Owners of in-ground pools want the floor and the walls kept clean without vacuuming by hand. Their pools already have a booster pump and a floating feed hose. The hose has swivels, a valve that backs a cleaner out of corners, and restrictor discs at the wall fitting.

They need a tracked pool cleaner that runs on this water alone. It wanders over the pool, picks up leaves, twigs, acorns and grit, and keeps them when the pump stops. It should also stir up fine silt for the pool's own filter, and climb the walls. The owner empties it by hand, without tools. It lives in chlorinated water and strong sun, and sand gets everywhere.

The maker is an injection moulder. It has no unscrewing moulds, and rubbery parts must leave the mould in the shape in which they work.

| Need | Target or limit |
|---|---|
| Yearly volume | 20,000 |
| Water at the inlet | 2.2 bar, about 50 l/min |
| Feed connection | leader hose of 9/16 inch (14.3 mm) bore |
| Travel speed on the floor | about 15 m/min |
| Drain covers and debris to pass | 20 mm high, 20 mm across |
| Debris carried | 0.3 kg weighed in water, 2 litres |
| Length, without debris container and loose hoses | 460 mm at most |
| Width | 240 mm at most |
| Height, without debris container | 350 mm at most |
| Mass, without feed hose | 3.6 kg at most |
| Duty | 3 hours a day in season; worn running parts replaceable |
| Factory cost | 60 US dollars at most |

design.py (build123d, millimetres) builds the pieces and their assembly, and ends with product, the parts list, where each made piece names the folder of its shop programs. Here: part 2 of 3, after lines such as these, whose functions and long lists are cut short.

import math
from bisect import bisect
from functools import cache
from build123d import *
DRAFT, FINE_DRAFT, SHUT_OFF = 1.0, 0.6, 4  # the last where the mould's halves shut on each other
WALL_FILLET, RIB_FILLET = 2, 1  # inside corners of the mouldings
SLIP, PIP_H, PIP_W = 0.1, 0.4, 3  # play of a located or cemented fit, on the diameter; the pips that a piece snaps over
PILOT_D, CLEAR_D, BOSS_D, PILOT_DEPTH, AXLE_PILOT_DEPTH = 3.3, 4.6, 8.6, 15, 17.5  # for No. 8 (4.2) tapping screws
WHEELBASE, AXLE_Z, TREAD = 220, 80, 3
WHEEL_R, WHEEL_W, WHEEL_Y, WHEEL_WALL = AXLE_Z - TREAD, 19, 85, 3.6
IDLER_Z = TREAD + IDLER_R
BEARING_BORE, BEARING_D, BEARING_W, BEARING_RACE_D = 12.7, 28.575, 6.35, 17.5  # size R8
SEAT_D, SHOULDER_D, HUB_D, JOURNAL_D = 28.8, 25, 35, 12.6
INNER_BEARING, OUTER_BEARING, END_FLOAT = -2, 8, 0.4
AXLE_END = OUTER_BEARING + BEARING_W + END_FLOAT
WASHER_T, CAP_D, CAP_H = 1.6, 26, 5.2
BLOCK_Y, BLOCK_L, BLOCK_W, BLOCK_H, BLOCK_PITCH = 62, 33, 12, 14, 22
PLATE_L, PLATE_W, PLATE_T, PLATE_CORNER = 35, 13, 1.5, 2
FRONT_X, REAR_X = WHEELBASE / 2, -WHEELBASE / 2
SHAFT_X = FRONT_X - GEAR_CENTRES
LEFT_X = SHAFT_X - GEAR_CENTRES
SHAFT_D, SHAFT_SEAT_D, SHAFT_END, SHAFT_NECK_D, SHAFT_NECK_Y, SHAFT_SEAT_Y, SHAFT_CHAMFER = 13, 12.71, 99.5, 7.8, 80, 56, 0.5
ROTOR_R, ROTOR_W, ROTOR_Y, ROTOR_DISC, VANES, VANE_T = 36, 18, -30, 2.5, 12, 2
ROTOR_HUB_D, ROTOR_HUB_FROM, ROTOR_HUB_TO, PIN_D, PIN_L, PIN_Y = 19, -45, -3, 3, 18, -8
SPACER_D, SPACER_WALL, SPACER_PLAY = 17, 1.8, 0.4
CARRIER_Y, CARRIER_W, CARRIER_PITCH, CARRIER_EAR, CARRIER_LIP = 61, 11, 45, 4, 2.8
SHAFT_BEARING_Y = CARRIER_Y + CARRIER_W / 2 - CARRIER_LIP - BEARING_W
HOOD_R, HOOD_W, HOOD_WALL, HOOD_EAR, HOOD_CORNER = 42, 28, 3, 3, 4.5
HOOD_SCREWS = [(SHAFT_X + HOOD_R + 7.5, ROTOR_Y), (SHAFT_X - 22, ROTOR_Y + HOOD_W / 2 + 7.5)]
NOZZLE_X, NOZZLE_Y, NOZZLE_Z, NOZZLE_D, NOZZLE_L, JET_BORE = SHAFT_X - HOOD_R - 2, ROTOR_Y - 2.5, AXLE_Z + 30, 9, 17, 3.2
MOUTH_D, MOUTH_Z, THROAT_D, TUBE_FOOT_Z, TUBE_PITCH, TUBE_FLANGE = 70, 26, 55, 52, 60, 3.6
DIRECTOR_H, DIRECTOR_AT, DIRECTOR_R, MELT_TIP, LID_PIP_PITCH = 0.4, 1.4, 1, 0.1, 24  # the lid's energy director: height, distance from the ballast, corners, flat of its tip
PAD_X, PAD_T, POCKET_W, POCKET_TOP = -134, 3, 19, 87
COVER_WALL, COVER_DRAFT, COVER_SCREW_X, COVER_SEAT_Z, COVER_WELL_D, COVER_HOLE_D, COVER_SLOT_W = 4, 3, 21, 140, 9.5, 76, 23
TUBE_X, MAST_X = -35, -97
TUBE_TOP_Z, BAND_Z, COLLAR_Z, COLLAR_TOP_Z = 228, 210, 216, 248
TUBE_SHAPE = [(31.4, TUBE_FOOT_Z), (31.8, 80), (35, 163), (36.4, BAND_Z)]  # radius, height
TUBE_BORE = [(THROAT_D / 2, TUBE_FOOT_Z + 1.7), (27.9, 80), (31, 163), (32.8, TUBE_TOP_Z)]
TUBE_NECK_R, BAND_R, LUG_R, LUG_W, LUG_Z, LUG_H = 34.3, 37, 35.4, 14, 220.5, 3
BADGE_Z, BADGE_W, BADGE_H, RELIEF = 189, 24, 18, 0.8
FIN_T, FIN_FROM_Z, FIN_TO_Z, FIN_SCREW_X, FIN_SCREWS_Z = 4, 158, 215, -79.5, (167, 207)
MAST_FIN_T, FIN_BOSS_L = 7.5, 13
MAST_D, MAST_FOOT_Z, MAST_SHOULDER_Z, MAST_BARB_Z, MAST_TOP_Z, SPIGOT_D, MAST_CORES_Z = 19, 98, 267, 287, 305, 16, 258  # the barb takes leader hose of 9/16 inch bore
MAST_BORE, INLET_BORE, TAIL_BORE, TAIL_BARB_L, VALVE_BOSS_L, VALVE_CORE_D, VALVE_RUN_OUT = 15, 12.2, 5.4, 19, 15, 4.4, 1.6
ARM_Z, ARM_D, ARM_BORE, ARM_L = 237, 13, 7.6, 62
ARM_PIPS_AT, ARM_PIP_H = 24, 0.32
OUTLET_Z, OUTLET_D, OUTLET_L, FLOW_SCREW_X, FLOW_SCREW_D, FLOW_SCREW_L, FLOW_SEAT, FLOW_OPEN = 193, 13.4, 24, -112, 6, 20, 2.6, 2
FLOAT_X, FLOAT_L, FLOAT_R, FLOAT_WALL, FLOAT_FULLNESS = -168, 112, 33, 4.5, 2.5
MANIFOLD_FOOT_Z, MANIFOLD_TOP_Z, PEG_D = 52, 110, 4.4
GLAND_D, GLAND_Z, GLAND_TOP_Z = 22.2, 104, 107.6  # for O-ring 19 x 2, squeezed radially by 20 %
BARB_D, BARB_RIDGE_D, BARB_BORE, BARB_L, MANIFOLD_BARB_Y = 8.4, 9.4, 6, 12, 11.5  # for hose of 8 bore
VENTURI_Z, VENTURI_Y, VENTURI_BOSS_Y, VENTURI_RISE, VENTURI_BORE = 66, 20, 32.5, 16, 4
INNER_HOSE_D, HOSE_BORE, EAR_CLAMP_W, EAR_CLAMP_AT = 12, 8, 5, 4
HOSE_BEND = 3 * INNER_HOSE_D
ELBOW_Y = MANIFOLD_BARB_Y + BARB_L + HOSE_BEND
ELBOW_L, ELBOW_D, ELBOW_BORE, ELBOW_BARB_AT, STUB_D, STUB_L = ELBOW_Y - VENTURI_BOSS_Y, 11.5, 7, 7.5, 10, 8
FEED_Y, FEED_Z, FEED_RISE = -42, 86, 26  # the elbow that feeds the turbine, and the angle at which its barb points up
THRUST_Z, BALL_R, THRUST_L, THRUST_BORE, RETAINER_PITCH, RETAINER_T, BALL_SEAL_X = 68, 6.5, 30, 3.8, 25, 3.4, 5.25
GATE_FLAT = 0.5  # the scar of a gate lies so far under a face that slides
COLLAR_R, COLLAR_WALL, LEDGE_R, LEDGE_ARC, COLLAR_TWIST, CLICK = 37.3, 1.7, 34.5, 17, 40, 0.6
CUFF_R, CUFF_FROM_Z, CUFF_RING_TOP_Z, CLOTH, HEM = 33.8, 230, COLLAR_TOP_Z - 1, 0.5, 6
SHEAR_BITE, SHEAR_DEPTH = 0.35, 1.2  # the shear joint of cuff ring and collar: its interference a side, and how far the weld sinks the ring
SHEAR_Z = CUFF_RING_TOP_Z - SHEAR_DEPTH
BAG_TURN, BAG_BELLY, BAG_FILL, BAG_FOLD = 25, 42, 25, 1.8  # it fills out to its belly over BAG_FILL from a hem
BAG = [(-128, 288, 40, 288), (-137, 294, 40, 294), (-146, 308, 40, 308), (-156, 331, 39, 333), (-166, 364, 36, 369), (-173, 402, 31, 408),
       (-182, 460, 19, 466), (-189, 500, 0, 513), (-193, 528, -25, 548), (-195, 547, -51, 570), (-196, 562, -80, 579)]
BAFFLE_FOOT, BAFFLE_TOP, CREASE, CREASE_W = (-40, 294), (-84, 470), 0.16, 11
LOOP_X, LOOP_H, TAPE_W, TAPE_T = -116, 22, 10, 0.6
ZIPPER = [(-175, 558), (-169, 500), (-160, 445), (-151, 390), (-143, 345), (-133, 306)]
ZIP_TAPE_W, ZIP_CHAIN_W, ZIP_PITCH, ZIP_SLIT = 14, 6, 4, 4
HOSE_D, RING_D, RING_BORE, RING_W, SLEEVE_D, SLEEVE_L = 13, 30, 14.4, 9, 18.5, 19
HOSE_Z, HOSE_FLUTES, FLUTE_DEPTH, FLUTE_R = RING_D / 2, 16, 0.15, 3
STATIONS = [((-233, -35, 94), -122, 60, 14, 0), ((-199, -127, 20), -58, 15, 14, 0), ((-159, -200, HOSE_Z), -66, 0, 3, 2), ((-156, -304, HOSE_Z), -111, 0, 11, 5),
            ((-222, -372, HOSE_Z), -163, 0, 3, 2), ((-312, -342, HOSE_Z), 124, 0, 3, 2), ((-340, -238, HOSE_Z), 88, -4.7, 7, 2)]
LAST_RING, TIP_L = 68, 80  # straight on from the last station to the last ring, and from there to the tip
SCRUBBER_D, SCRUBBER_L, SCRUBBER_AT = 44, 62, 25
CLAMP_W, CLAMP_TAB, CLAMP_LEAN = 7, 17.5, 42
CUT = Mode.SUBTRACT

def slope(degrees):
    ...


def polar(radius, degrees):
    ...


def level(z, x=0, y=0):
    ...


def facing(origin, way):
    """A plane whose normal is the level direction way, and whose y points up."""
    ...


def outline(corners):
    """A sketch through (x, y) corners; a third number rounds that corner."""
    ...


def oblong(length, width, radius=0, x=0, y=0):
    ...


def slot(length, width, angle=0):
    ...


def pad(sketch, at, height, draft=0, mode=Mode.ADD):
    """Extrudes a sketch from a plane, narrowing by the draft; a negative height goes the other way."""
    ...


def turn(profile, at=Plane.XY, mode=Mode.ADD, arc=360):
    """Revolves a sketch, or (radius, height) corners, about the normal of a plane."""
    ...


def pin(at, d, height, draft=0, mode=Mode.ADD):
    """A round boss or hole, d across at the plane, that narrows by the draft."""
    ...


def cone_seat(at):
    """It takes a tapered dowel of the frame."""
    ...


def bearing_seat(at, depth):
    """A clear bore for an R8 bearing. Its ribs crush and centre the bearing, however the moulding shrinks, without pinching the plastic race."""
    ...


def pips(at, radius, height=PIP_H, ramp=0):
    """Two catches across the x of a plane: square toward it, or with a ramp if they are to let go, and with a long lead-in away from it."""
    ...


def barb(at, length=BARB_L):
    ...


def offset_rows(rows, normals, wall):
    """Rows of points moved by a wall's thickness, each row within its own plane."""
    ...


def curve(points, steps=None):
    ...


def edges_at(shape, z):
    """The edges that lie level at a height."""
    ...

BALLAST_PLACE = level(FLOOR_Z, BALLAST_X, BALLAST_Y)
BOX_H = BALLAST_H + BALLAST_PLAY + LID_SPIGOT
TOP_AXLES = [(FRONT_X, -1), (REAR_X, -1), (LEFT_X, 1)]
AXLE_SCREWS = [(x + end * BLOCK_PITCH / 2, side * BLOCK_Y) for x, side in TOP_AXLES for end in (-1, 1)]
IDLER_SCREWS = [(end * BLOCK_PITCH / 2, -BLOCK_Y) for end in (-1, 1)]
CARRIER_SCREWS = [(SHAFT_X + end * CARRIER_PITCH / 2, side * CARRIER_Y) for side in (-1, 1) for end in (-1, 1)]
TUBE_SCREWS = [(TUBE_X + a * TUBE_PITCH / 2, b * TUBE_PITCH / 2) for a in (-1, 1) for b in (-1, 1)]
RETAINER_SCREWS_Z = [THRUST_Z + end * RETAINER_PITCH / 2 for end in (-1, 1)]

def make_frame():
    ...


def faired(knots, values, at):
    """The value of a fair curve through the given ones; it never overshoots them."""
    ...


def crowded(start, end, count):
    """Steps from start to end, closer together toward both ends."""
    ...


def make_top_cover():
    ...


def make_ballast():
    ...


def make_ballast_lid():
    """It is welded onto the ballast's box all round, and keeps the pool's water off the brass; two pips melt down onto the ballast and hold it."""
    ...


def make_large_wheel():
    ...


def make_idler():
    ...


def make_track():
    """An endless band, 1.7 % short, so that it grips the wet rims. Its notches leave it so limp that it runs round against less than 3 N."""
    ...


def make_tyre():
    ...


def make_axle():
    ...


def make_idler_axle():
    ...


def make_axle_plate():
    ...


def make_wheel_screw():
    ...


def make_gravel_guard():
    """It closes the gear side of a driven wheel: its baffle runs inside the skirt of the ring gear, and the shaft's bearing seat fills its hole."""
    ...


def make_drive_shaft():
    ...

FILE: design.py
@cache
def make_turbine_rotor():
    """z runs along the shaft, from its middle. The vanes are hollow toward the jet."""
    back, hub = ROTOR_Y - ROTOR_W / 2, ROTOR_HUB_D / 2
    face = back + ROTOR_DISC
    with BuildSketch() as vane:
        with BuildLine(mode=Mode.PRIVATE) as centre:
            ThreePointArc((hub - 1.2, 0), polar(23, 8), polar(ROTOR_R + 4, -7))
        SlotArc(centre.edges()[0], VANE_T)
    with BuildSketch() as gaps:
        Circle(ROTOR_R + 3)
        Circle(hub + 0.1, mode=CUT)
        with PolarLocations(0, VANES):
            add(vane.sketch, mode=CUT)
        fillet(gaps.vertices(), RIB_FILLET + 0.2)
    with BuildPart() as bucket:
        pad(gaps.faces()[0], level(back + ROTOR_W), ROTOR_DISC - ROTOR_W, DRAFT)
        fillet(edges_at(bucket, face), RIB_FILLET - 0.2)
    with BuildPart() as rotor:
        turn([(0, ROTOR_HUB_FROM), (hub - 0.1, ROTOR_HUB_FROM), (hub, back, RIB_FILLET), (ROTOR_R, back), (ROTOR_R - ROTOR_W * slope(FINE_DRAFT), back + ROTOR_W),
              (hub - 0.1, back + ROTOR_W), (hub - 0.3, ROTOR_HUB_TO), (0, ROTOR_HUB_TO)])
        with PolarLocations(0, VANES):
            add(bucket.part, mode=CUT)
        bore = SHAFT_D / 2 + 0.03
        turn([(0, ROTOR_HUB_FROM), (bore + 0.1, ROTOR_HUB_FROM), (bore, back), (bore + (ROTOR_HUB_TO - back) * slope(FINE_DRAFT), ROTOR_HUB_TO), (0, ROTOR_HUB_TO)], mode=CUT)
        pin(facing((-ROTOR_HUB_D, 0, PIN_Y), (1, 0, 0)), PIN_D + 2 * SLIP, 2 * ROTOR_HUB_D, mode=CUT)
    return rotor.part


SHORT_SPACER_L = SHAFT_BEARING_Y + ROTOR_HUB_FROM - SPACER_PLAY
LONG_SPACER_L = SHAFT_BEARING_Y - ROTOR_HUB_TO - SPACER_PLAY


def ring(outside, bore, length):
    with BuildPart() as part:
        with BuildSketch():
            Circle(outside / 2)
            Circle(bore / 2, mode=CUT)
        extrude(amount=length)
    return part.part


def make_short_spacer():
    return ring(SPACER_D, SPACER_D - 2 * SPACER_WALL, SHORT_SPACER_L)


def make_long_spacer():
    return ring(SPACER_D, SPACER_D - 2 * SPACER_WALL, LONG_SPACER_L)


def make_bearing_carrier():
    """A pillow block; z runs outward along the shaft."""
    half = CARRIER_W / 2
    with BuildSketch() as shape:
        Circle(HUB_D / 2)
        with Locations((0, -CARRIER_EAR / 2)):
            Rectangle(CARRIER_PITCH + CARRIER_W, CARRIER_EAR)
    with BuildPart() as carrier:
        for way in (-1, 1):
            pad(shape.sketch, Plane.XY, way * half, FINE_DRAFT)
        pin(level(half), SHOULDER_D, -CARRIER_W, DRAFT, CUT)
        bearing_seat(level(-half), CARRIER_W - CARRIER_LIP)
        with GridLocations(CARRIER_PITCH, 0, 2, 1):
            pin(Plane.XZ.offset(-1), CLEAR_D, CARRIER_EAR + 2, mode=CUT)
            cone_seat(facing((0, -CARRIER_EAR, 0), (0, 1, 0)))
    return carrier.part


def hood_body(wall):
    """About the shaft's axis: round over the rotor, square behind, where the nozzle enters."""
    r, low = HOOD_R - wall, -bool(wall)
    with BuildSketch() as side:
        with BuildLine():
            ahead = polar(r, DRAFT)
            Polyline(ahead, (ahead[0] + 5 * slope(DRAFT), ahead[1] - 5), (-r - 5 * slope(DRAFT), -5), (r * slope(DRAFT) - r, r), (0, r))
            RadiusArc((0, r), ahead, r)
        make_face()
        fillet(side.vertices().sort_by_distance((-r, r, 0))[0], 7 - wall)
    with BuildPart() as body:
        pad(side.sketch, Plane.XZ.offset(-HOOD_W), 2 * HOOD_W)
        pad(oblong(4 * r, HOOD_W - 2 * wall), level(low), HOOD_R + 5, DRAFT, Mode.INTERSECT)
        fillet(body.edges().filter_by(lambda edge: abs(edge.tangent_at(0.5).Y) < 0.5 and (edge @ 0.5).Z > 0), HOOD_CORNER - wall)
    return body.part


@cache
def make_turbine_cover():
    (front_x, _), (side_x, side_y) = screws = [(x - SHAFT_X, y - ROTOR_Y) for x, y in HOOD_SCREWS]
    post_x, post_y, post_h = COVER_SCREW_X - SHAFT_X, -ROTOR_Y, COVER_SEAT_Z - AXLE_Z
    nozzle = facing((NOZZLE_X - SHAFT_X, NOZZLE_Y - ROTOR_Y, NOZZLE_Z - AXLE_Z), (1, 0, 0))
    with BuildPart() as hood:
        add(hood_body(0))
        pad(outline([(HOOD_R - 2, -6), (front_x + 5.5, -6, 5), (front_x + 5.5, 6, 5), (HOOD_R - 2, 6)]), Plane.XY, HOOD_EAR)
        pad(outline([(post_x - 3, HOOD_W / 2 - 2), (side_x + 6, HOOD_W / 2 - 2), (side_x + 6, side_y + 4, 5), (post_x + 4, post_y + 7, 5), (post_x - 7, post_y + 7, 5), (post_x - 7, post_y - 6, 5)]), Plane.XY, HOOD_EAR)
        # the post takes the top cover's screw
        pin(level(post_h, post_x, post_y), BOSS_D, -post_h, -DRAFT)
        pad(oblong(2.2, post_y - HOOD_W / 2 + 2, 0, post_x, (post_y + HOOD_W / 2 - 2) / 2), Plane.XY, 24, FINE_DRAFT)
        pin(level(post_h, post_x, post_y), PILOT_D, -PILOT_DEPTH, FINE_DRAFT, CUT)
        pin(level(0, post_x, post_y), 6, post_h - PILOT_DEPTH - 2, DRAFT, CUT)
        pin(nozzle, NOZZLE_D + 5, 4, -3)
        add(hood_body(HOOD_WALL), mode=CUT)
        pin(nozzle, NOZZLE_D + SLIP, 8, mode=CUT)
        pin(Plane.XZ.offset(-HOOD_W), ROTOR_HUB_D + 2, 2 * HOOD_W, mode=CUT)
        for x, y in screws:
            pin(level(0, x, y), CLEAR_D, HOOD_EAR, mode=CUT)
    return hood.part


def make_turbine_nozzle():
    """z points with the jet; the flange bears on z = 0."""
    with BuildPart() as nozzle:
        turn([(0, -2), (NOZZLE_D / 2 + 2, -2), (NOZZLE_D / 2 + 2, 0), (NOZZLE_D / 2, 0), (NOZZLE_D / 2, 5), (JET_BORE / 2 + 1.1, NOZZLE_L), (0, NOZZLE_L)])
        barb(Plane((0, 0, -2), z_dir=(0, 0, -1)))
        turn([(0, -2 - BARB_L), (BARB_BORE / 2, -2 - BARB_L), (BARB_BORE / 2 - 0.25, 6), (JET_BORE / 2 + 0.05, NOZZLE_L - 3), (JET_BORE / 2, NOZZLE_L), (0, NOZZLE_L)], mode=CUT)
    return nozzle.part


# ---------------------------------------------------------------- water path


def keyed_bore(d, flats=1):
    with BuildSketch() as sketch:
        Circle(d / 2)
        with PolarLocations(d / 2 + 0.4, flats):
            Rectangle(2, d, mode=CUT)
    return sketch.sketch


def stub(at):
    """An elbow is cemented onto it; its two flats aim the elbow."""
    with BuildPart() as spigot:
        turn([(0, 0), (STUB_D / 2, 0), (STUB_D / 2, STUB_L - 0.5), (STUB_D / 2 - 0.5, STUB_L), (0, STUB_L)])
        pad(keyed_bore(STUB_D, 2), Plane.XY, STUB_L, mode=Mode.INTERSECT)
    add(at * spigot.part)


VENTURI_SEAT_Y, VENTURI_D = THROAT_D / 2 - 1, STUB_D
VENTURI_INLET_L = VENTURI_BOSS_Y - VENTURI_Y + STUB_L


@cache
def make_vacuum_tube():
    foot, throat = TUBE_FOOT_Z, THROAT_D / 2
    fin_x, screw_x = MAST_X + GLAND_D / 2 + 0.5 - TUBE_X, FIN_SCREW_X - TUBE_X
    with BuildSketch() as marks:
        with Locations((0, BADGE_Z)):
            Ellipse(BADGE_W / 2, BADGE_H / 2)
            Ellipse(BADGE_W / 2 - 1.4, BADGE_H / 2 - 1.4, mode=CUT)
        for side in (-1, 1):
            with BuildLine(mode=Mode.PRIVATE) as sweep_line:
                ThreePointArc((side * 14, BAND_Z - 9), (side * 21, BAND_Z - 7), (side * 27, BAND_Z - 3))
            SlotArc(sweep_line.edges()[0], 1.4)
    with BuildPart() as relief:
        turn([(0, TUBE_SHAPE[2][1]), *((r + RELIEF, z) for r, z in TUBE_SHAPE[2:]), (0, BAND_Z)])
        pad(marks.sketch, Plane.XZ.offset(-50), 100, mode=Mode.INTERSECT)
    with BuildPart() as lugs:
        turn([(0, LUG_Z), (LUG_R, LUG_Z), (LUG_R, LUG_Z + LUG_H - 1), (TUBE_NECK_R, LUG_Z + LUG_H), (0, LUG_Z + LUG_H)])
        Box(LUG_W, 100, 600, mode=Mode.INTERSECT)
    with BuildPart() as flange:
        reach = TUBE_PITCH / 2 + 6
        top, roof = foot + TUBE_FLANGE, TUBE_PITCH / 2 * slope(FINE_DRAFT)
        pad(outline([(-TUBE_PITCH, foot), (TUBE_PITCH, foot), (TUBE_PITCH, top - roof), (0, top + roof), (-TUBE_PITCH, top - roof)]), Plane.YZ.offset(-50), 100)
        pad(outline([(-reach - 1, 0), (-reach, -reach, 6), (reach, -reach, 6), (reach + 1, 0), (reach, reach, 6), (-reach, reach, 6)]), level(foot), 6, mode=Mode.INTERSECT)
    with BuildPart() as tube:
        turn([(0, foot), *TUBE_SHAPE, (BAND_R, BAND_Z + 0.6), (BAND_R, COLLAR_Z - 0.6), (BAND_R - 0.6, COLLAR_Z), (TUBE_NECK_R, COLLAR_Z),
              (TUBE_NECK_R, TUBE_TOP_Z - 0.6), (TUBE_NECK_R - 0.5, TUBE_TOP_Z), (0, TUBE_TOP_Z)])
        add([relief.part, lugs.part, flange.part])
        for x, y in TUBE_SCREWS:
            pin(level(foot, x - TUBE_X, y), CLEAR_D, TUBE_FLANGE + 1, FINE_DRAFT, CUT)
        # fin for the feed mast
        pad(outline([(-30, FIN_FROM_Z), (fin_x, FIN_FROM_Z, 3), (fin_x, FIN_TO_Z, 3), (-30, FIN_TO_Z)]), Plane.XZ, -FIN_T, DRAFT)
        for z in FIN_SCREWS_Z:
            pad(oblong(16, 2.4, 0, screw_x + 8, z), Plane.XZ, 1 - FIN_BOSS_L, FINE_DRAFT)  # gusset
            pin(facing((screw_x, 0, z), (0, 1, 0)), BOSS_D, FIN_BOSS_L, DRAFT)
            pin(facing((screw_x, 0, z), (0, 1, 0)), PILOT_D, FIN_BOSS_L, FINE_DRAFT, CUT)
        # seats for the two jets
        for side in (-1, 1):
            pin(facing((0, side * VENTURI_BOSS_Y, VENTURI_Z), (0, side, 0)), VENTURI_D + 5, -4.5, -3)
        turn([(0, foot), (throat + 1.7, foot), (throat + 1.6, TUBE_BORE[0][1]), *TUBE_BORE, (0, TUBE_TOP_Z)], mode=CUT)
        for side in (-1, 1):
            pad(keyed_bore(VENTURI_D + SLIP), facing((0, side * VENTURI_Y, VENTURI_Z), (0, side, 0)), VENTURI_BOSS_Y - VENTURI_Y, mode=CUT)
    return tube.part


def make_venturi_jet():
    """An elbow: water comes in along -y and leaves upward. The shoulder bears on the inside of the tube."""
    seat, boss = VENTURI_SEAT_Y - VENTURI_Y, VENTURI_BOSS_Y - VENTURI_Y
    inlet = facing((0, 0, 0), (0, 1, 0))
    with BuildPart() as jet:
        turn([(0, -4.2), (4.2, -4.2, 3), (4.6, seat - 2), (VENTURI_D / 2 + 1.2, seat - 1.6), (VENTURI_D / 2 + 1.2, seat + 0.4), (0, seat + 0.4)], inlet)
        pad(keyed_bore(VENTURI_D), inlet.offset(seat), boss - seat)
        stub(inlet.offset(boss))
        turn([(0, 0), (4, 0), (3.8, 6), (VENTURI_BORE / 2 + 1.2, VENTURI_RISE), (0, VENTURI_RISE)])
        pin(inlet.offset(VENTURI_INLET_L), BARB_BORE, -VENTURI_INLET_L - VENTURI_BORE / 2, FINE_DRAFT, CUT)
        pin(level(0), VENTURI_BORE, VENTURI_RISE, -FINE_DRAFT, CUT)
    return jet.part


ELBOW_MOUTH = facing((0, -ELBOW_L, 0), (0, 1, 0))


def make_elbow():
    """It turns a hose so that this needs no tight bend. Its socket opens toward -y and its barb points along -x."""
    r, socket, outlet = ELBOW_D / 2, STUB_D / 2 + 2.2, facing((0, 0, 0), (-1, 0, 0))
    with BuildPart() as elbow:
        turn([(0, 0), (socket, 0), (socket, STUB_L + 0.5), (r, STUB_L + 3), (r, ELBOW_L + r, 3), (0, ELBOW_L + r)], ELBOW_MOUTH)
        pin(outlet, ELBOW_D - 1, ELBOW_BARB_AT)
        barb(outlet.offset(ELBOW_BARB_AT))
        pad(keyed_bore(STUB_D + SLIP, 2), ELBOW_MOUTH, STUB_L + 0.2, mode=CUT)
        pin(ELBOW_MOUTH, STUB_D + 1, 1.2, 45, CUT)
        pin(ELBOW_MOUTH.offset(STUB_L), ELBOW_BORE, ELBOW_L - STUB_L + ELBOW_BORE / 2, FINE_DRAFT, CUT)
        pin(outlet.offset(ELBOW_BARB_AT + BARB_L), BARB_BORE, -ELBOW_BARB_AT - BARB_L, FINE_DRAFT, CUT)
    return elbow.part


VALVE = facing((FLOW_SCREW_X - MAST_X, 0, OUTLET_Z), (0, -1, 0))


def arm_radius(reach):
    return ARM_D / 2 - reach * slope(FINE_DRAFT)


@cache
def mast_moulding():
    r, spigot = MAST_D / 2, SPIGOT_D / 2
    arm, outlet = facing((0, 0, ARM_Z), (-1, 0, 0)), facing((0, 0, OUTLET_Z), (-1, 0, 0))
    fin_x = TUBE_X - BAND_R - 0.5 - MAST_X
    with BuildPart() as mast:
        turn([(0, MAST_FOOT_Z), (r - 0.7, MAST_FOOT_Z), (r - 0.09, MAST_FOOT_Z + 2), (r, GLAND_TOP_Z), (GLAND_D / 2 - 0.2, GLAND_TOP_Z), (GLAND_D / 2 - 0.2, MANIFOLD_TOP_Z), (r, MANIFOLD_TOP_Z + 1.5),
              (r, MAST_SHOULDER_Z - 1), (spigot, MAST_SHOULDER_Z), (spigot, MAST_BARB_Z), (spigot - 0.6, MAST_BARB_Z + 0.6),
              (spigot - 0.6, MAST_TOP_Z - 7), (spigot + 0.2, MAST_TOP_Z - 6.5), (spigot - 0.8, MAST_TOP_Z), (0, MAST_TOP_Z)])
        # float arm with its web
        turn([(0, 0), (ARM_D / 2, 0), (arm_radius(ARM_L - 1), ARM_L - 1), (ARM_D / 2 - 1.3, ARM_L), (0, ARM_L)], arm)
        pips(arm.offset(ARM_PIPS_AT) * Rot(Z=90), arm_radius(ARM_PIPS_AT), ARM_PIP_H, 0.25)
        pad(outline([(-r + 2, ARM_Z - 14), (-r + 2, ARM_Z + 14), (-r - 5, ARM_Z + 6), (-r - 5, ARM_Z - 6)]), Plane.XZ.offset(-1.25), 2.5)
        # tail outlet with the boss of the flow screw
        turn([(0, 0), (OUTLET_D / 2, 0), (OUTLET_D / 2, OUTLET_L, 1), (0, OUTLET_L)], outlet)
        barb(outlet.offset(OUTLET_L), TAIL_BARB_L)
        pin(VALVE, FLOW_SCREW_D + 5.5, VALVE_BOSS_L, DRAFT)
        pin(VALVE, FLOW_SCREW_D + 3, -7.5, 3)
        pad(outline([(0, FIN_FROM_Z), (fin_x, FIN_FROM_Z, 3), (fin_x, FIN_TO_Z, 3), (0, FIN_TO_Z)]), Plane.XZ, MAST_FIN_T, DRAFT)
        pockets = [oblong(fin_x - r - 2.6, FIN_SCREWS_Z[1] - FIN_SCREWS_Z[0] - 14, 2, (fin_x + r - 2.4) / 2, sum(FIN_SCREWS_Z) / 2)]
        pockets += [oblong(2.5, 4, 0, r + 1.35, z + end * 3.4) for z in FIN_SCREWS_Z for end in (-1, 1)]
        for pocket in pockets:
            pad(pocket, Plane.XZ, MAST_FIN_T - 2.6, DRAFT, CUT)  # the fin is cored from behind
        for z in FIN_SCREWS_Z:
            seat = facing((FIN_SCREW_X - MAST_X, -FIN_T, z), (0, -1, 0))
            pin(seat, CLEAR_D + 0.2, -FIN_T, DRAFT, CUT)
            pin(seat, BOSS_D, MAST_FIN_T - FIN_T, -DRAFT, CUT)
        # bores
        pin(level(MAST_FOOT_Z), MAST_BORE, MAST_CORES_Z - MAST_FOOT_Z, FINE_DRAFT, CUT)
        pin(level(MAST_TOP_Z), INLET_BORE, MAST_CORES_Z - MAST_TOP_Z, FINE_DRAFT, CUT)
        pin(arm.offset(ARM_L), ARM_BORE, r + 0.5 - ARM_L, FINE_DRAFT, CUT)
        pin(outlet.offset(OUTLET_L + TAIL_BARB_L), TAIL_BORE, -OUTLET_L - TAIL_BARB_L, FINE_DRAFT, CUT)
        pin(VALVE.offset(VALVE_BOSS_L), VALVE_CORE_D, 4 - VALVE_BOSS_L, FINE_DRAFT, CUT)
    return mast.part


def make_feed_mast():
    """An M6 thread runs across the tail outlet, so that the flow screw can shut it."""
    drill, floor = (FLOW_SCREW_D - 1) / 2, -FLOW_SEAT - VALVE_RUN_OUT
    with BuildPart() as mast:
        add(mast_moulding())
        turn([(0, VALVE_BOSS_L), (FLOW_SCREW_D / 2, VALVE_BOSS_L), (FLOW_SCREW_D / 2, -FLOW_SEAT), (drill, -FLOW_SEAT), (drill, floor), (0, floor - drill / slope(59))], VALVE, CUT)
    return mast.part


MANIFOLD_BORE = [(0, MANIFOLD_TOP_Z), (GLAND_D / 2 + 0.7, MANIFOLD_TOP_Z), (GLAND_D / 2 + 0.05, MANIFOLD_TOP_Z - 1.5), (GLAND_D / 2, GLAND_Z), (MAST_D / 2 + 0.2, GLAND_Z), (MAST_D / 2 + 0.1, MAST_FOOT_Z - 1.5),
                 (7.2, MAST_FOOT_Z - 1.5), (6.7, MANIFOLD_FOOT_Z + 2.5, 1.5), (0, MANIFOLD_FOOT_Z + 2.5)]


@cache
def make_manifold():
    """The mast's foot plugs into it through an O-ring; it feeds the turbine, both venturi jets and the thrust jet."""
    r, floor, face = MAST_D / 2, MAST_FOOT_Z - 1.5, MAST_X - PAD_X - PAD_T
    spout = facing((0, 0, THRUST_Z), (-1, 0, 0))
    outlets = [facing((0, 0, VENTURI_Z), (0, side, 0)) for side in (1, -1)]
    feed, feed_l = facing((0, 0, FEED_Z), (0, -1, 0)), -FEED_Y - ELBOW_L
    with BuildPart() as manifold:
        turn([(0, MANIFOLD_FOOT_Z - 5), (PEG_D / 2 - 0.5, MANIFOLD_FOOT_Z - 5), (PEG_D / 2, MANIFOLD_FOOT_Z - 4), (PEG_D / 2, MANIFOLD_FOOT_Z), (r - 1.5, MANIFOLD_FOOT_Z + 0.3), (r, MANIFOLD_FOOT_Z + 1.8),
              (r, floor - 4), (r + 2.7, floor - 1), (r + 2.7, GLAND_Z - 3.5), (GLAND_D / 2 + 2.4, GLAND_Z - 1.5), (GLAND_D / 2 + 2.4, MANIFOLD_TOP_Z), (0, MANIFOLD_TOP_Z)])
        pin(spout, 16.5, face, FINE_DRAFT)
        for z in RETAINER_SCREWS_Z:
            pin(facing((0, 0, z), (-1, 0, 0)), 7.3, face, FINE_DRAFT)
        pad(oblong(2.4, RETAINER_PITCH), spout, face, FINE_DRAFT)
        for outlet in outlets:
            pin(outlet, INNER_HOSE_D - 1, MANIFOLD_BARB_Y)
            barb(outlet.offset(MANIFOLD_BARB_Y))
        pin(feed, ELBOW_D, feed_l)
        stub(feed.offset(feed_l) * Rot(Z=FEED_RISE))
        turn(MANIFOLD_BORE, mode=CUT)
        pin(feed.offset(feed_l + STUB_L), BARB_BORE, 3 - feed_l - STUB_L, FINE_DRAFT, CUT)
        for outlet in outlets:
            pin(outlet.offset(MANIFOLD_BARB_Y + BARB_L), BARB_BORE, 3 - MANIFOLD_BARB_Y - BARB_L, FINE_DRAFT, CUT)
        seal_floor = MAST_X - PAD_X - BALL_SEAL_X - 0.85
        turn([(0, face), (6.2, face), (6.1, seal_floor), (4, seal_floor), (3.7, 3), (0, 3)], spout, CUT)
        for z in RETAINER_SCREWS_Z:
            pin(facing((-face, 0, z), (1, 0, 0)), 2.8, face - r - 0.5, FINE_DRAFT, CUT)
    return manifold.part


def make_thrust_jet():
    with BuildPart() as jet:
        Sphere(BALL_R)
        turn([(0, 0), (3.3, 0), (3, THRUST_L, 0.8), (0, THRUST_L)])
        turn([(0, -BALL_R), (2.5, -BALL_R), (2.35, 1), (2.15, 6), (THRUST_BORE / 2, THRUST_L), (0, THRUST_L)], mode=CUT)
        pad(outline([(BALL_R - GATE_FLAT - 0.1, -4), (BALL_R + 1, -4), (BALL_R + 1, 4), (BALL_R - GATE_FLAT - 0.1, 4), (BALL_R - GATE_FLAT, 0)]), Plane.XZ.offset(-4), 8, mode=CUT)
    return jet.part


def make_jet_retainer():
    """It presses the ball onto its O-ring, so that the jet stays as it is aimed."""
    with BuildPart() as retainer:
        pad(slot(RETAINER_PITCH + 10, POCKET_W - 2.5, 90), Plane.XY, RETAINER_T, 2)
        turn([(0, 0), (7.4, 0), (7.2, RETAINER_T), (6, 4.6), (0, 4.6)])
        Sphere(BALL_R + 0.02, mode=CUT)
        turn([(0, 0), (BALL_R + 0.4, 0), (BALL_R - 0.3, 2.6), (BALL_R - 1.2, 3.4), (0, 3.4)], mode=CUT)  # lead-in
        with GridLocations(0, RETAINER_PITCH, 1, 2):
            pin(Plane.XY, 3.9, RETAINER_T, mode=CUT)
    return retainer.part


def float_dome(wall):
    """Half of the float's outline, from the seam at z = 0 to its end."""
    r, length = FLOAT_R - wall, FLOAT_L / 2 - wall
    quarter = [(math.cos(math.radians(a)) ** (2 / FLOAT_FULLNESS), math.sin(math.radians(a)) ** (2 / FLOAT_FULLNESS)) for a in (14, 30, 47, 64, 79)]
    with BuildSketch() as sketch:
        with BuildLine():
            Spline((r, 0), *((r * a * (1 - 0.02 * b), length * b) for a, b in quarter), (0, length), tangents=((-slope(1.5), 1), (-1, 0)))
            Polyline((0, length), (0, 0), (r, 0))
        make_face()
    return sketch.sketch


def make_float_front():
    end = FLOAT_L / 2
    depth = FLOAT_X + end - MAST_X + ARM_L
    mouth, groove_r, groove_z = 2 * arm_radius(ARM_L - depth), arm_radius(ARM_PIPS_AT), MAST_X - ARM_PIPS_AT - FLOAT_X
    with BuildPart() as front:
        turn(float_dome(0))
        turn(float_dome(FLOAT_WALL), mode=CUT)
        turn([(FLOAT_R - FLOAT_WALL, 0), (FLOAT_R - FLOAT_WALL + 0.05, -1.5), (FLOAT_R - 1.15, -1.5), (FLOAT_R - 1.05, 0)])  # tongue
        pin(level(end - 1), mouth + 2 * FLOAT_WALL, -depth - FLOAT_WALL, FINE_DRAFT)
        pin(level(end), mouth, -depth - 1, FINE_DRAFT, CUT)
        turn([(0, 0.2), (groove_r - 0.1, 0.2), (groove_r + ARM_PIP_H, -0.2), (groove_r + ARM_PIP_H, -0.9), (groove_r - 0.1, -2.2), (0, -2.2)], level(groove_z), CUT)  # for the arm's pips
        turn([(0, end), (mouth / 2 + 1, end), (mouth / 2 - 0.5, end - 1.5), (0, end - 1.5)], mode=CUT)
    return front.part


def make_float_rear():
    end = FLOAT_L / 2
    with BuildPart() as rear:
        turn(float_dome(0))
        turn(float_dome(FLOAT_WALL), mode=CUT)
        turn([(0, 0), (FLOAT_R - 1, 0), (FLOAT_R - 1.1, 1.7), (0, 1.7)], mode=CUT)
        turn([(0, end - 1), (8, end - 1), (5, end - 4.2), (0, end - 4.2)])
        turn([(0, end + 1), (7.5, end + 1), (4, end - 2.2, 2), (0, end - 2.2)], mode=CUT)  # dimple
    return rear.part


def hose(path, d, flutes=0):
    with BuildPart() as part:
        with BuildSketch(Plane(path @ 0, z_dir=path % 0)):
            Circle(d / 2)
            Circle(HOSE_BORE / 2, mode=CUT)
            if flutes:
                with PolarLocations(d / 2 - FLUTE_DEPTH + FLUTE_R, flutes, 180 / flutes):
                    Circle(FLUTE_R, mode=CUT)
        sweep(path=path)
    return part.part


def make_venturi_hose():
    """From the manifold's left barb, at the origin, in one quarter circle to the elbow of the left jet."""
    with BuildLine() as path:
        Line((0, 0), (0, BARB_L))
        RadiusArc((0, BARB_L), (HOSE_BEND, BARB_L + HOSE_BEND), HOSE_BEND)
        Line((HOSE_BEND, BARB_L + HOSE_BEND), (TUBE_X - MAST_X - ELBOW_BARB_AT, BARB_L + HOSE_BEND))
    return hose(path.wire(), INNER_HOSE_D)


FEED_ELBOW = Location((MAST_X, FEED_Y, FEED_Z), (0, -FEED_RISE, 0)) * Rot(Z=180)
FEED_BARB = Plane(FEED_ELBOW * facing((-ELBOW_BARB_AT, 0, 0), (-1, 0, 0)).location)

def make_turbine_hose():
    """It rises from its elbow, levels off beside the vacuum tube, and steps across to the nozzle."""
    end, step = Vector(NOZZLE_X - 2 - BARB_L, NOZZLE_Y, NOZZLE_Z), NOZZLE_Y - FEED_Y
    beside = end - Vector(math.sqrt(4 * HOSE_BEND * step - step**2), step, 0)
    corner = Vector(MAST_X + (NOZZLE_Z - FEED_Z) / slope(FEED_RISE), FEED_Y, NOZZLE_Z)
    rising = corner - FEED_BARB.z_dir * (beside - corner).length
    with BuildLine() as path:
        Line(FEED_BARB.origin, rising)
        TangentArc(rising, beside, tangent=FEED_BARB.z_dir)
        TangentArc(beside, (beside + end) / 2, tangent=(1, 0, 0))
        TangentArc(end, (beside + end) / 2, tangent=(-1, 0, 0))
        Line(end, end + Vector(BARB_L, 0, 0))
    return hose(path.wire(), INNER_HOSE_D)


def make_ear_clamp():
    """As closed on the hose, behind the ridge of its barb."""
    r, band = INNER_HOSE_D / 2 - 0.3, 0.5
    with BuildSketch() as section:
        Circle(r + band)
        add(oblong(2, 2, 0, 0, r + 1))
        add(oblong(5, 2.4, 1, 0, r + 2.4))
        Circle(r, mode=CUT)
        add(oblong(5 - 2 * band, 2.4 - 2 * band, 0.5, 0, r + 2.4), mode=CUT)
    with BuildPart() as clamp:
        pad(section.sketch, level(-EAR_CLAMP_W / 2), EAR_CLAMP_W)
    return clamp.part


# ---------------------------------------------------------------- bag


def collar_bore(z):
    return COLLAR_R - COLLAR_WALL + (z - COLLAR_Z) * slope(FINE_DRAFT)


def make_bag_collar():
    """Its two ledges twist under the lugs of the vacuum tube, against a stop; the collar springs oval as the lugs pass its clicks."""
    lug_arc = math.degrees(math.asin(LUG_W / 2 / TUBE_NECK_R))
    top, step, wall = collar_bore(COLLAR_TOP_Z), collar_bore(SHEAR_Z), COLLAR_R - 1
    mouth = SHEAR_BITE + SLIP  # it leads the cuff ring's band onto the step of the shear joint
    with BuildPart() as collar:
        turn([(collar_bore(COLLAR_Z), COLLAR_Z), (COLLAR_R, COLLAR_Z, 0.5), (top + COLLAR_WALL, COLLAR_TOP_Z, 0.5), (top + mouth, COLLAR_TOP_Z), (step + mouth, SHEAR_Z + mouth), (step, SHEAR_Z)])
        for side in (90, 270):
            for start, arc, height in ((-LEDGE_ARC, 2 * LEDGE_ARC, LUG_Z - 0.3), (lug_arc + 0.5, LEDGE_ARC - lug_arc - 0.5, LUG_Z + LUG_H)):
                turn([(LEDGE_R, COLLAR_Z), (wall, COLLAR_Z), (wall, height), (LEDGE_R + 0.05, height)], Plane.XY.rotated((0, 0, side + start)), arc=arc)
            click = [(wall, 0.3), (LUG_R + 0.2, 0.3), (LUG_R - CLICK, -2), (LUG_R - CLICK, -3), (LUG_R + 0.2, -7.5), (wall, -7.5)]  # radius, degrees
            pad(outline([polar(radius, side - lug_arc + angle) for radius, angle in click]), level(COLLAR_Z), LUG_Z + LUG_H - COLLAR_Z, FINE_DRAFT)
    return collar.part


def make_cuff_ring():
    """The cuff is sewn to it. With the bag tucked down through it, the horn bears on its top edge and shears its band into the collar."""
    top, edge = CUFF_RING_TOP_Z, SHEAR_Z + SHEAR_BITE
    with BuildPart() as cuff_ring:
        turn([(CUFF_R, CUFF_FROM_Z), (collar_bore(CUFF_FROM_Z) - 0.4, CUFF_FROM_Z), (collar_bore(CUFF_FROM_Z + 1), CUFF_FROM_Z + 1), (collar_bore(edge), edge),
              (collar_bore(edge) + SHEAR_BITE, edge), (collar_bore(top) + SHEAR_BITE, top), (CUFF_R + 0.18, top)])
    return cuff_ring.part


CUFF_TO_Z = BAG[1][1]


def make_bag_cuff():
    with BuildPart() as cuff:
        pin(level(CUFF_FROM_Z), 2 * CUFF_R, CUFF_TO_Z - CUFF_FROM_Z)
        pin(level(CUFF_FROM_Z), 2 * (CUFF_R - CLOTH), CUFF_TO_Z - CUFF_FROM_Z, mode=CUT)
    return cuff.part


@cache
def bag_edges():
    """Points up the bag's rear edge and up its front edge, closer together toward both ends."""
    steps = [(row[1] + row[3]) / 2 for row in BAG]
    edges = [curve([Vector(row[k], 0, row[k + 1]) for row in BAG], steps) for k in (0, 2)]
    return [[Vector(edge.geom_adaptor().Value(step)) for step in crowded(steps[0], steps[-1], 40)] for edge in edges]


def distance_to(point, line):
    def gap(a, b):
        return (point - a - (b - a) * min(max((point - a).dot(b - a) / (b - a).dot(b - a), 0), 1)).length
    return min(gap(a, b) for a, b in zip(line, line[1:]))


def eased(share):
    share = min(max(share, 0), 1)
    return share * share * (3 - 2 * share)


def neck_line():
    """Along the panel's foot from the front hem round the cuff: x, y."""
    tuck, neck_x = 3, BAG[0][2]
    tuck_x = math.sqrt((CUFF_R + tuck) ** 2 - tuck**2)
    half = [(neck_x, 0), ((neck_x + tuck_x) / 2, 0), *((tuck_x - polar(tuck, a)[1], tuck - polar(tuck, a)[0]) for a in (0, 30, 62)), *(polar(CUFF_R, a) for a in (8, 14, 23, 34, 47, 61, 75))]
    return [*half, (0, CUFF_R), *((-x, y) for x, y in half[::-1])]


BAFFLE = Plane((BAFFLE_FOOT[0], 0, BAFFLE_FOOT[1]), x_dir=(0, 1, 0), z_dir=(BAFFLE_TOP[1] - BAFFLE_FOOT[1], 0, BAFFLE_FOOT[0] - BAFFLE_TOP[0]))
ZIP_LINE = [Vector(x, 0, z) for x, z in ZIPPER]


def bag_fill(point, side):
    """How far a panel has filled out at a point, from 0 on its hems and along the zipper to 1."""
    rear, front = bag_edges()
    gaps = [distance_to(point, hem) - HEM for hem in (front[::2], [front[-1], rear[-1]], [front[0], rear[0]], rear[::2])]
    if side < 0:
        gaps[-1] = point.X - faired([p.Z for p in ZIP_LINE[::-1]], [p.X for p in ZIP_LINE[::-1]], point.Z) - ZIP_TAPE_W / 2 - 2
    return math.prod(1 - math.exp(-((max(gap, 0) / BAG_FILL) ** 1.8)) for gap in gaps)


@cache
def bag_rows(side):
    """Points on the inside of the left (1) or right (-1) panel: it hugs the cuff below, and fills out between its hems above."""
    rear, front = bag_edges()
    neck, neck_x = neck_line(), BAG[0][2]
    rows = []
    for a, b in zip(front, rear):
        length, way = (b - a).length, (b - a).normalized()
        width = max((BAFFLE.origin - a).dot(BAFFLE.z_dir) / way.dot(BAFFLE.z_dir), 0) if a.Z > CUFF_TO_Z else 2 * neck_x
        blend, past_baffle = eased((a.Z - CUFF_TO_Z) / 130), eased((a.Z - BAFFLE_TOP[1]) / 70)
        stations = [((1 - blend) * width * (neck_x - x) / (2 * neck_x) + blend * run, y) for (x, y), run in zip(neck, crowded(0, width, len(neck) - 1))]
        stations += [(run, 0) for run in crowded(width, length, 34)[1:]]
        rows.append([])
        for (run, hug), even in zip(stations, crowded(0, length, len(stations) - 1)):
            point = a + way * (run + (even - run) * past_baffle)
            crease = CREASE * eased((BAFFLE_TOP[1] + 10 - point.Z) / 90) * math.exp(-(((point - BAFFLE.origin).dot(BAFFLE.z_dir) / CREASE_W) ** 2))
            folds = math.sin((point.X + 0.45 * point.Z) / 11) + 0.7 * math.sin((point.Z - 0.7 * point.X) / 15)
            rows[-1].append(point + Vector(0, side * (((1 - blend) * hug) ** 4 + (bag_fill(point, side) * (1 - crease) * (BAG_BELLY + BAG_FOLD * folds)) ** 4) ** 0.25, 0))
    return rows


def bag_panel(side):
    inside = bag_rows(side)
    outside = offset_rows(inside, [Vector(0, 1, 0).cross(row[-1] - row[0]).normalized() for row in inside], side * CLOTH)
    return Solid.make_loft([Wire([curve(a), Edge.make_line(a[-1], b[-1]), curve(b[::-1]), Edge.make_line(b[0], a[0])]) for a, b in zip(inside, outside)])


def zip_slit(width=ZIP_SLIT):
    line = Edge.make_spline(ZIP_LINE).trim(0.03, 0.97)
    return strip([line @ (k / 8) for k in range(9)], width / 2, width / 2)


def make_left_bag_panel():
    with BuildPart() as panel:
        add(bag_panel(1))
    return panel.part


def make_right_bag_panel():
    with BuildPart() as panel:
        add(bag_panel(-1))
        pad(zip_slit(), Plane.XZ.offset(-2), 4, mode=CUT)
    return panel.part


def baffle_outline():
    """Up the crease of the left panel and down that of the right one, in the baffle's plane."""
    column = len(neck_line()) - 1
    left, right = ([BAFFLE.to_local_coords(row[column]) for row in bag_rows(side) if row[0].Z <= BAFFLE_TOP[1] and abs(row[column].Y) > 1.5] for side in (1, -1))
    return [(point.X, point.Y) for point in (*left, *right[::-1])]


def make_bag_baffle():
    with BuildPart() as baffle:
        pad(outline(baffle_outline()), Plane.XY, CLOTH)
    return baffle.part


def strip(points, outward, inward):
    """A sketch that follows an edge of the bag, which lies to the left of it."""
    flat = [Vector(p.X, p.Z) for p in points]
    normals = [(flat[min(k + 1, len(flat) - 1)] - flat[max(k - 1, 0)]).normalized().cross(Vector(0, 0, 1)) for k in range(len(flat))]
    outer, inner = [p + n * outward for p, n in zip(flat, normals)], [p - n * inward for p, n in zip(flat, normals)]
    with BuildSketch() as sketch:
        with BuildLine():
            Spline(*outer)
            Spline(*inner)
            Line(outer[0], inner[0])
            Line(outer[-1], inner[-1])
        make_face()
    return sketch.sketch


def folded_tape(points, outward=1.2):
    """Tape folded over both hems."""
    pad(strip(points, outward, HEM - 2.5), Plane.XZ.offset(-CLOTH - TAPE_T), 2 * (CLOTH + TAPE_T))
    ends = [points[0] * 2 - points[1], *points, points[-1] * 2 - points[-2]]
    pad(strip(ends, 0.2, HEM), Plane.XZ.offset(-CLOTH), 2 * CLOTH, mode=CUT)


def make_seam_binding():
    rear, front = bag_edges()
    top = [front[-1] + (rear[-1] - front[-1]) * (k / 12) for k in range(1, 13)]
    loop_z = front[-1].Z + (rear[-1].Z - front[-1].Z) * (LOOP_X - front[-1].X) / (rear[-1].X - front[-1].X)
    with BuildPart() as binding:
        folded_tape([*front, *top])
        with BuildPart(mode=Mode.PRIVATE) as loop:  # for the bag tie
            at = Plane((LOOP_X, 1, loop_z), x_dir=(1, 0, 0), z_dir=(0, -1, 0))
            pad(outline([(-3, 0.2), (3, 1.1), (2.4, 8), (5, 14), (5, LOOP_H, 4.5), (-5, LOOP_H, 4.5), (-5, 14), (-2.4, 8)]), at, 2)
            pad(slot(9, 5.5, 90), at.shift_origin(at.origin + Vector(0, 0, LOOP_H - 6.5)), 2, mode=CUT)
        add(loop.part)
    return binding.part


def make_hem_binding():
    """Down the rear edge, and along the pouch's floor to the cuff."""
    rear = bag_edges()[0]
    start, end = rear[0] - Vector(0.5, 0, 0), Vector(-BAG[0][2], 0, BAG[0][1])
    with BuildPart() as binding:
        folded_tape([*rear[-3:2:-1], rear[0]])
        folded_tape([start, (start + end) / 2, end])
    return binding.part


def make_neck_binding():
    """Tape over the seam between a panel and the cuff, from hem to hem."""
    edge, foot, panel = BAG[0][1], CUFF_TO_Z - TAPE_W, CUFF_R + CLOTH
    with BuildPart() as binding:
        turn([(CUFF_R, foot), (CUFF_R + TAPE_T, foot), (panel + TAPE_T, edge - 0.5), (panel + TAPE_T, CUFF_TO_Z), (panel, CUFF_TO_Z), (panel, edge), (CUFF_R, edge - 1.5)], Plane.XY.rotated((0, 0, 8)), arc=164)
    return binding.part


def make_zipper():
    """Its tape is sewn over the slit in the right panel; shut, its slider stands at the bottom."""
    chain, face = Edge.make_spline(ZIP_LINE), Plane.XZ.offset(CLOTH)
    count = int(chain.length / ZIP_PITCH)
    places = [Plane(chain @ (k / count) + face.origin, x_dir=chain % (k / count), z_dir=face.z_dir) for k in range(count + 1)]
    with BuildSketch() as teeth:
        for k, place in enumerate(places[1:-3]):
            with Locations(face.location.inverse() * place.location):
                add(oblong(ZIP_PITCH - 1, ZIP_CHAIN_W - 1.5, 0, 0, 0.75 * (-1) ** k))
    with BuildPart() as zipper:
        pad(strip(ZIP_LINE, ZIP_TAPE_W / 2, ZIP_TAPE_W / 2), face, TAPE_T)
        pad(teeth.sketch, face, 2.2)
        slider = places[-3]
        pad(oblong(11, ZIP_CHAIN_W + 2, 2), slider, 4.5)
        pull = Plane(slider.from_local_coords((3, 0, 2.9)), x_dir=(-0.35, 0, -1), z_dir=face.z_dir)
        pad(outline([(0, -1.6), (28, -3, 2.5), (28, 3, 2.5), (0, 1.6)]), pull, 1.4)
        pad(slot(6, 2.4), pull.shift_origin(pull.from_local_coords((23, 0, 0))), 1.4, mode=CUT)
    return zipper.part


# ---------------------------------------------------------------- sweep hose


def aim(point, heading, dip):
    """A plane on the hose, its z toward the tail's tip and its y upward."""
    way = Vector(*polar(math.cos(math.radians(dip)), heading), -math.sin(math.radians(dip)))
    return Plane(point, x_dir=Vector(0, 0, 1).cross(way), z_dir=way)


HOSE_START = aim((MAST_X - OUTLET_L - 1, 0, OUTLET_Z), 180, 0)
HOSE_TIP = aim(*STATIONS[-1][:3]).offset(LAST_RING)
RING_PLACES = [aim(*station[:3]) for station in STATIONS] + [HOSE_TIP]
RING_RUNS = [station[3:] for station in STATIONS] + [(LAST_RING - STATIONS[-1][4] - SLEEVE_L - RING_W, SCRUBBER_AT - SLEEVE_L - RING_W / 2)]
SLEEVE_PLACES = [place * Rot(X=flip) * Pos(Z=RING_W / 2 + run) for place, runs in zip(RING_PLACES, RING_RUNS) for flip, run in zip((180, 0), runs)]
del SLEEVE_PLACES[-2]  # the last ring has a collar on the scrubber's side only
SLEEVE_PLACES.append(HOSE_TIP.offset(TIP_L - 1.5) * Rot(X=180))  # this one squeezes the hose onto the orifice, and the scrubber is stretched over it


def make_sweep_hose():
    held = RING_W / 2 + SLEEVE_L
    straights = [(place, -before - held, after + held) for place, (before, after) in zip(RING_PLACES, RING_RUNS)]
    straights = [(HOSE_START, 0, TAIL_BARB_L), *straights[:-2], (*straights[-2][:2], LAST_RING + TIP_L)]
    with BuildLine() as path:
        for k, (place, start, end) in enumerate(straights):
            if k:
                before, _, last = straights[k - 1]
                a, b = before.offset(last).origin, place.offset(start).origin
                reach = (b - a).length * 0.36
                Bezier(a, a + before.z_dir * reach, b - place.z_dir * reach, b)
            Line(place.offset(start).origin, place.offset(end).origin)
    return hose(path.wire(), HOSE_D, HOSE_FLUTES)


def make_wear_ring():
    with BuildPart() as wear_ring:
        half = RING_W / 2
        turn([(RING_BORE / 2, 0), (RING_BORE / 2 + 0.1, -half, 0.6), (RING_D / 2 - 0.3, -half, 3.6), (RING_D / 2, 0), (RING_D / 2 - 0.3, half, 3.6), (RING_BORE / 2 + 0.1, half, 0.6)])
    return wear_ring.part


def make_hose_collar():
    """It grips the hose and keeps a wear ring in its place; z = 0 faces the ring."""
    bore, r = HOSE_D / 2 - 0.45, SLEEVE_D / 2
    with BuildPart() as collar:
        turn([(bore + 0.1, 0), (r - 0.15, 0, 1), (r, SLEEVE_L / 2), (r - 0.2, SLEEVE_L - 5, 8), (bore + 1.7, SLEEVE_L), (bore + 0.1, SLEEVE_L), (bore, SLEEVE_L / 2)])
    return collar.part


def make_hose_clamp():
    """A band whose two jaws are pinched together until the hook catches; pushed past each other sideways, they let go."""
    r = HOSE_D / 2 - 0.5  # the hose springs the jaw the last millimetre back against the hook
    with BuildSketch() as band:
        Circle(r + 2.2)
        add(outline([(-5.2, r - 1), (3.2, r - 1), (3.2, CLAMP_TAB - 3.6), (-5.2, CLAMP_TAB - 3.6)]))
        add(outline([(-5.2, CLAMP_TAB - 4), (-5.2, CLAMP_TAB, 1.5), (6.6, CLAMP_TAB, 1.5), (6.6, CLAMP_TAB - 3.6), (4.9, CLAMP_TAB - 5.5), (4.3, CLAMP_TAB - 5.5), (4.3, CLAMP_TAB - 2.4), (-2, CLAMP_TAB - 2.4), (-2, CLAMP_TAB - 4)]))
        Circle(r, mode=CUT)
        add(oblong(2.2, CLAMP_TAB - 3, 0, -0.9, (CLAMP_TAB - 3) / 2), mode=CUT)
        add(outline([(0, CLAMP_TAB - 5.8), (2.4, CLAMP_TAB - 3.4), (0, CLAMP_TAB - 3.4)]), mode=CUT)  # lead-in
    with BuildPart() as clamp:
        for way in (-1, 1):
            pad(band.sketch, Plane.XY, way * CLAMP_W / 2, FINE_DRAFT)
    return clamp.part


def make_tail_orifice():
    with BuildPart() as orifice:
        turn([(0, 0), (HOSE_D / 2 - 0.4, 0), (HOSE_D / 2 - 0.5, 2.5, 1), (0, 2.5)])
        barb(Plane((0, 0, 0), z_dir=(0, 0, -1)))
        turn([(0, -BARB_L), (BARB_BORE / 2, -BARB_L), (BARB_BORE / 2 - 0.2, -2), (1.35, 0.5), (1.3, 2.5), (0, 2.5)], mode=CUT)
    return orifice.part


SCRUBBER_BORE = HOSE_D - 1


def make_scrubber():
    return ring(SCRUBBER_D, SCRUBBER_BORE, SCRUBBER_L)


# ---------------------------------------------------------------- standard parts


def pan_screw(d, length, head_d, head_h, point):
    with BuildPart() as screw:
        turn([(0, -length), (0.1 * d if point > 1 else d / 2 - point, -length), (d / 2, point - length), (d / 2, 0), (head_d / 2, 0), (head_d / 2, head_h * 0.55), (head_d / 3, head_h), (0, head_h)])
        with PolarLocations(0, 2, 0, 180):
            pad(oblong(head_d / 2, d / 5), level(head_h), -head_h / 2, mode=CUT)
    return screw.part


def make_flow_screw():
    with BuildSketch() as socket:
        RegularPolygon(2.5, 6, major_radius=False)
    with BuildPart() as screw:
        r = FLOW_SCREW_D / 2
        turn([(0, -FLOW_SCREW_L), (r - 0.6, -FLOW_SCREW_L), (r, 0.6 - FLOW_SCREW_L), (r, 0), (5, 0), (5, 5.4), (4.5, 6), (0, 6)])
        pad(socket.sketch, level(6), -3.3, mode=CUT)
    return screw.part


def make_cross_pin():
    with BuildPart() as spring_pin:
        r = PIN_D / 2 + 0.04  # it is 3.4 across until it is driven in
        turn([(r - 0.6, 0), (r - 0.25, 0), (r, 0.6), (r, PIN_L - 0.6), (r - 0.25, PIN_L), (r - 0.6, PIN_L)])
        pad(oblong(0.3, r, 0, 0, r), Plane.XY, PIN_L, mode=CUT)
    return spring_pin.part


def o_ring(bore, cord):
    with BuildPart() as seal:
        Torus((bore + cord) / 2, cord / 2)
    return seal.part


def make_outer_race():
    with BuildPart() as race:
        r, inside = BEARING_D / 2, BEARING_RACE_D / 2 + 0.05
        turn([(inside, 0.4), (11.8, 0.4), (11.8, 0), (r - 0.3, 0), (r, 0.3), (r, BEARING_W - 0.3), (r - 0.3, BEARING_W), (11.8, BEARING_W), (11.8, BEARING_W - 0.4), (inside, BEARING_W - 0.4)])
    return race.part


# ---------------------------------------------------------------- assembly

RIGHT, LEFT, AFT, FORE = (0, -1, 0), (0, 1, 0), (-1, 0, 0), (1, 0, 0)
FRONT_HUB, REAR_HUB = facing((FRONT_X, -WHEEL_Y, AXLE_Z), RIGHT), facing((REAR_X, -WHEEL_Y, AXLE_Z), RIGHT)
LEFT_HUB, IDLER_HUB = facing((LEFT_X, WHEEL_Y, AXLE_Z), LEFT), facing((0, -WHEEL_Y, IDLER_Z), RIGHT)
HUBS = [FRONT_HUB, REAR_HUB, LEFT_HUB, IDLER_HUB]
SHAFT = facing((SHAFT_X, 0, AXLE_Z), LEFT)
CARRIERS = [facing((SHAFT_X, side * CARRIER_Y, AXLE_Z), (0, side, 0)) for side in (-1, 1)]
BEARINGS = [hub.offset(z) for hub in HUBS for z in (INNER_BEARING, OUTER_BEARING)] + [carrier.offset(SHAFT_BEARING_Y - CARRIER_Y) for carrier in CARRIERS]
TUBE, MAST, BAG_PLACE = level(0, TUBE_X), level(0, MAST_X), Location((TUBE_X, 0, 0), (0, 0, BAG_TURN))
THRUST = facing((PAD_X, 0, THRUST_Z), AFT)
FLOW_SCREW = facing((FLOW_SCREW_X, FLOW_SEAT + 0.5 - FLOW_OPEN - FLOW_SCREW_L, OUTLET_Z), RIGHT)
NOZZLE = facing((NOZZLE_X, NOZZLE_Y, NOZZLE_Z), FORE)
JET_ELBOWS = [Location((TUBE_X, side * ELBOW_Y, VENTURI_Z), (90 - 90 * side, 0, 0)) for side in (1, -1)]
BARBS = [root for side in (1, -1) for root in (facing((MAST_X, side * MANIFOLD_BARB_Y, VENTURI_Z), (0, side, 0)), facing((TUBE_X - ELBOW_BARB_AT, side * ELBOW_Y, VENTURI_Z), AFT))]
BARBS += [FEED_BARB, facing(NOZZLE.offset(-2).origin, AFT)]

if __name__ == "__main__":
    wheel, axle, plate, cap, guard, carrier, jet = make_large_wheel(), make_axle(), make_axle_plate(), make_wheel_screw(), make_gravel_guard(), make_bearing_carrier(), make_venturi_jet()
    outer_race, inner_race, washer = make_outer_race(), ring(BEARING_RACE_D, BEARING_BORE, BEARING_W), ring(16, 8.4, WASHER_T)
    long_screw, short_screw = pan_screw(4.2, 32, 8, 3.5, 3.4), pan_screw(4.2, 16, 8, 3.5, 3.4)
    retainer_screw, elbow, neck_binding = pan_screw(3.5, 16, 6.6, 2.9, 2.8), make_elbow(), make_neck_binding()
    venturi_hose, ear_clamp, wear_ring, hose_collar = make_venturi_hose(), make_ear_clamp(), make_wear_ring(), make_hose_collar()
    assembly = Compound(children=[
        Location() * make_frame(),  # Frame-1
        Location() * make_top_cover(),  # Top cover-1
        BALLAST_PLACE * make_ballast(),  # Ballast-1
        BALLAST_PLACE.offset(BOX_H + DIRECTOR_H) * make_ballast_lid(),  # Ballast lid-1
        *[hub * Rot(Z=angle) * wheel for hub, angle in zip(HUBS, (-45, 0, 0))],  # Large wheel
        IDLER_HUB * make_idler(),  # Idler-1
        facing((0, -WHEEL_Y - WHEEL_W / 2, AXLE_Z), RIGHT) * make_track(),  # Track-1
        LEFT_HUB.offset(WHEEL_W / 2) * make_tyre(),  # Tyre-1
        *[hub * axle for hub in HUBS[:3]],  # Axle
        IDLER_HUB * make_idler_axle(),  # Idler axle-1
        *[Location((x, side * BLOCK_Y, AXLE_Z + BLOCK_H / 2)) * plate for x, side in TOP_AXLES],  # Axle plate
        Location((0, -BLOCK_Y, IDLER_Z - BLOCK_H / 2 - PLATE_T)) * plate,  # Axle plate-4
        *[Location((x, y, AXLE_Z + BLOCK_H / 2 + PLATE_T)) * long_screw for x, y in AXLE_SCREWS],  # Axle screw
        *[Location((x, y, IDLER_Z - BLOCK_H / 2 - PLATE_T), (180, 0, 0)) * long_screw for x, y in IDLER_SCREWS],  # Axle screw
        *[place * outer_race for place in BEARINGS],  # Bearing outer race
        *[place * inner_race for place in BEARINGS],  # Bearing inner race
        *[hub.offset(AXLE_END) * washer for hub in HUBS],  # Wheel washer
        *[hub.offset(AXLE_END + WASHER_T) * Rot(Z=angle) * cap for hub, angle in zip(HUBS, (125, 75, 20, 45))],  # Wheel screw
        *[hub * guard for hub in (FRONT_HUB, LEFT_HUB)],  # Gravel guard
        SHAFT * make_drive_shaft(),  # Drive shaft-1
        SHAFT * make_turbine_rotor(),  # Turbine rotor-1
        facing((SHAFT_X - PIN_L / 2, PIN_Y, AXLE_Z), FORE) * make_cross_pin(),  # Cross pin-1
        SHAFT.offset(ROTOR_HUB_FROM - SHORT_SPACER_L) * make_short_spacer(),  # Short spacer-1
        SHAFT.offset(ROTOR_HUB_TO) * make_long_spacer(),  # Long spacer-1
        *[place * carrier for place in CARRIERS],  # Bearing carrier
        level(AXLE_Z, SHAFT_X, ROTOR_Y) * make_turbine_cover(),  # Turbine cover-1
        NOZZLE * make_turbine_nozzle(),  # Turbine nozzle-1
        *[Location((x, y, AXLE_Z)) * short_screw for x, y in CARRIER_SCREWS],  # Screw
        *[Location((x, y, AXLE_Z + HOOD_EAR)) * short_screw for x, y in HOOD_SCREWS],  # Screw
        *[Location((x, y, TUBE_FOOT_Z + TUBE_FLANGE)) * short_screw for x, y in TUBE_SCREWS],  # Screw
        *[facing((FIN_SCREW_X, -FIN_T, z), RIGHT) * short_screw for z in FIN_SCREWS_Z],  # Screw
        Location((COVER_SCREW_X, 0, COVER_SEAT_Z + COVER_WALL)) * short_screw,  # Screw-13
        TUBE * make_vacuum_tube(),  # Vacuum tube-1
        *[Location((TUBE_X, side * VENTURI_Y, VENTURI_Z), (0, 0, 90 - 90 * side)) * jet for side in (1, -1)],  # Venturi jet
        MAST * make_manifold(),  # Manifold-1
        level(GLAND_Z + 1, MAST_X) * o_ring(19, 2),  # Mast seal-1
        MAST * make_feed_mast(),  # Feed mast-1
        FLOW_SCREW * make_flow_screw(),  # Flow screw-1
        THRUST.offset(-BALL_SEAL_X) * o_ring(8, 2),  # Jet seal-1
        THRUST * make_thrust_jet(),  # Thrust jet-1
        THRUST * make_jet_retainer(),  # Jet retainer-1
        *[facing((PAD_X - RETAINER_T, 0, z), AFT) * retainer_screw for z in RETAINER_SCREWS_Z],  # Retainer screw
        *[Location((MAST_X, side * MANIFOLD_BARB_Y, VENTURI_Z), (90 - 90 * side, 0, 0)) * venturi_hose for side in (1, -1)],  # Venturi hose
        Location() * make_turbine_hose(),  # Turbine hose-1
        *[place * elbow for place in (*JET_ELBOWS, FEED_ELBOW)],  # Elbow
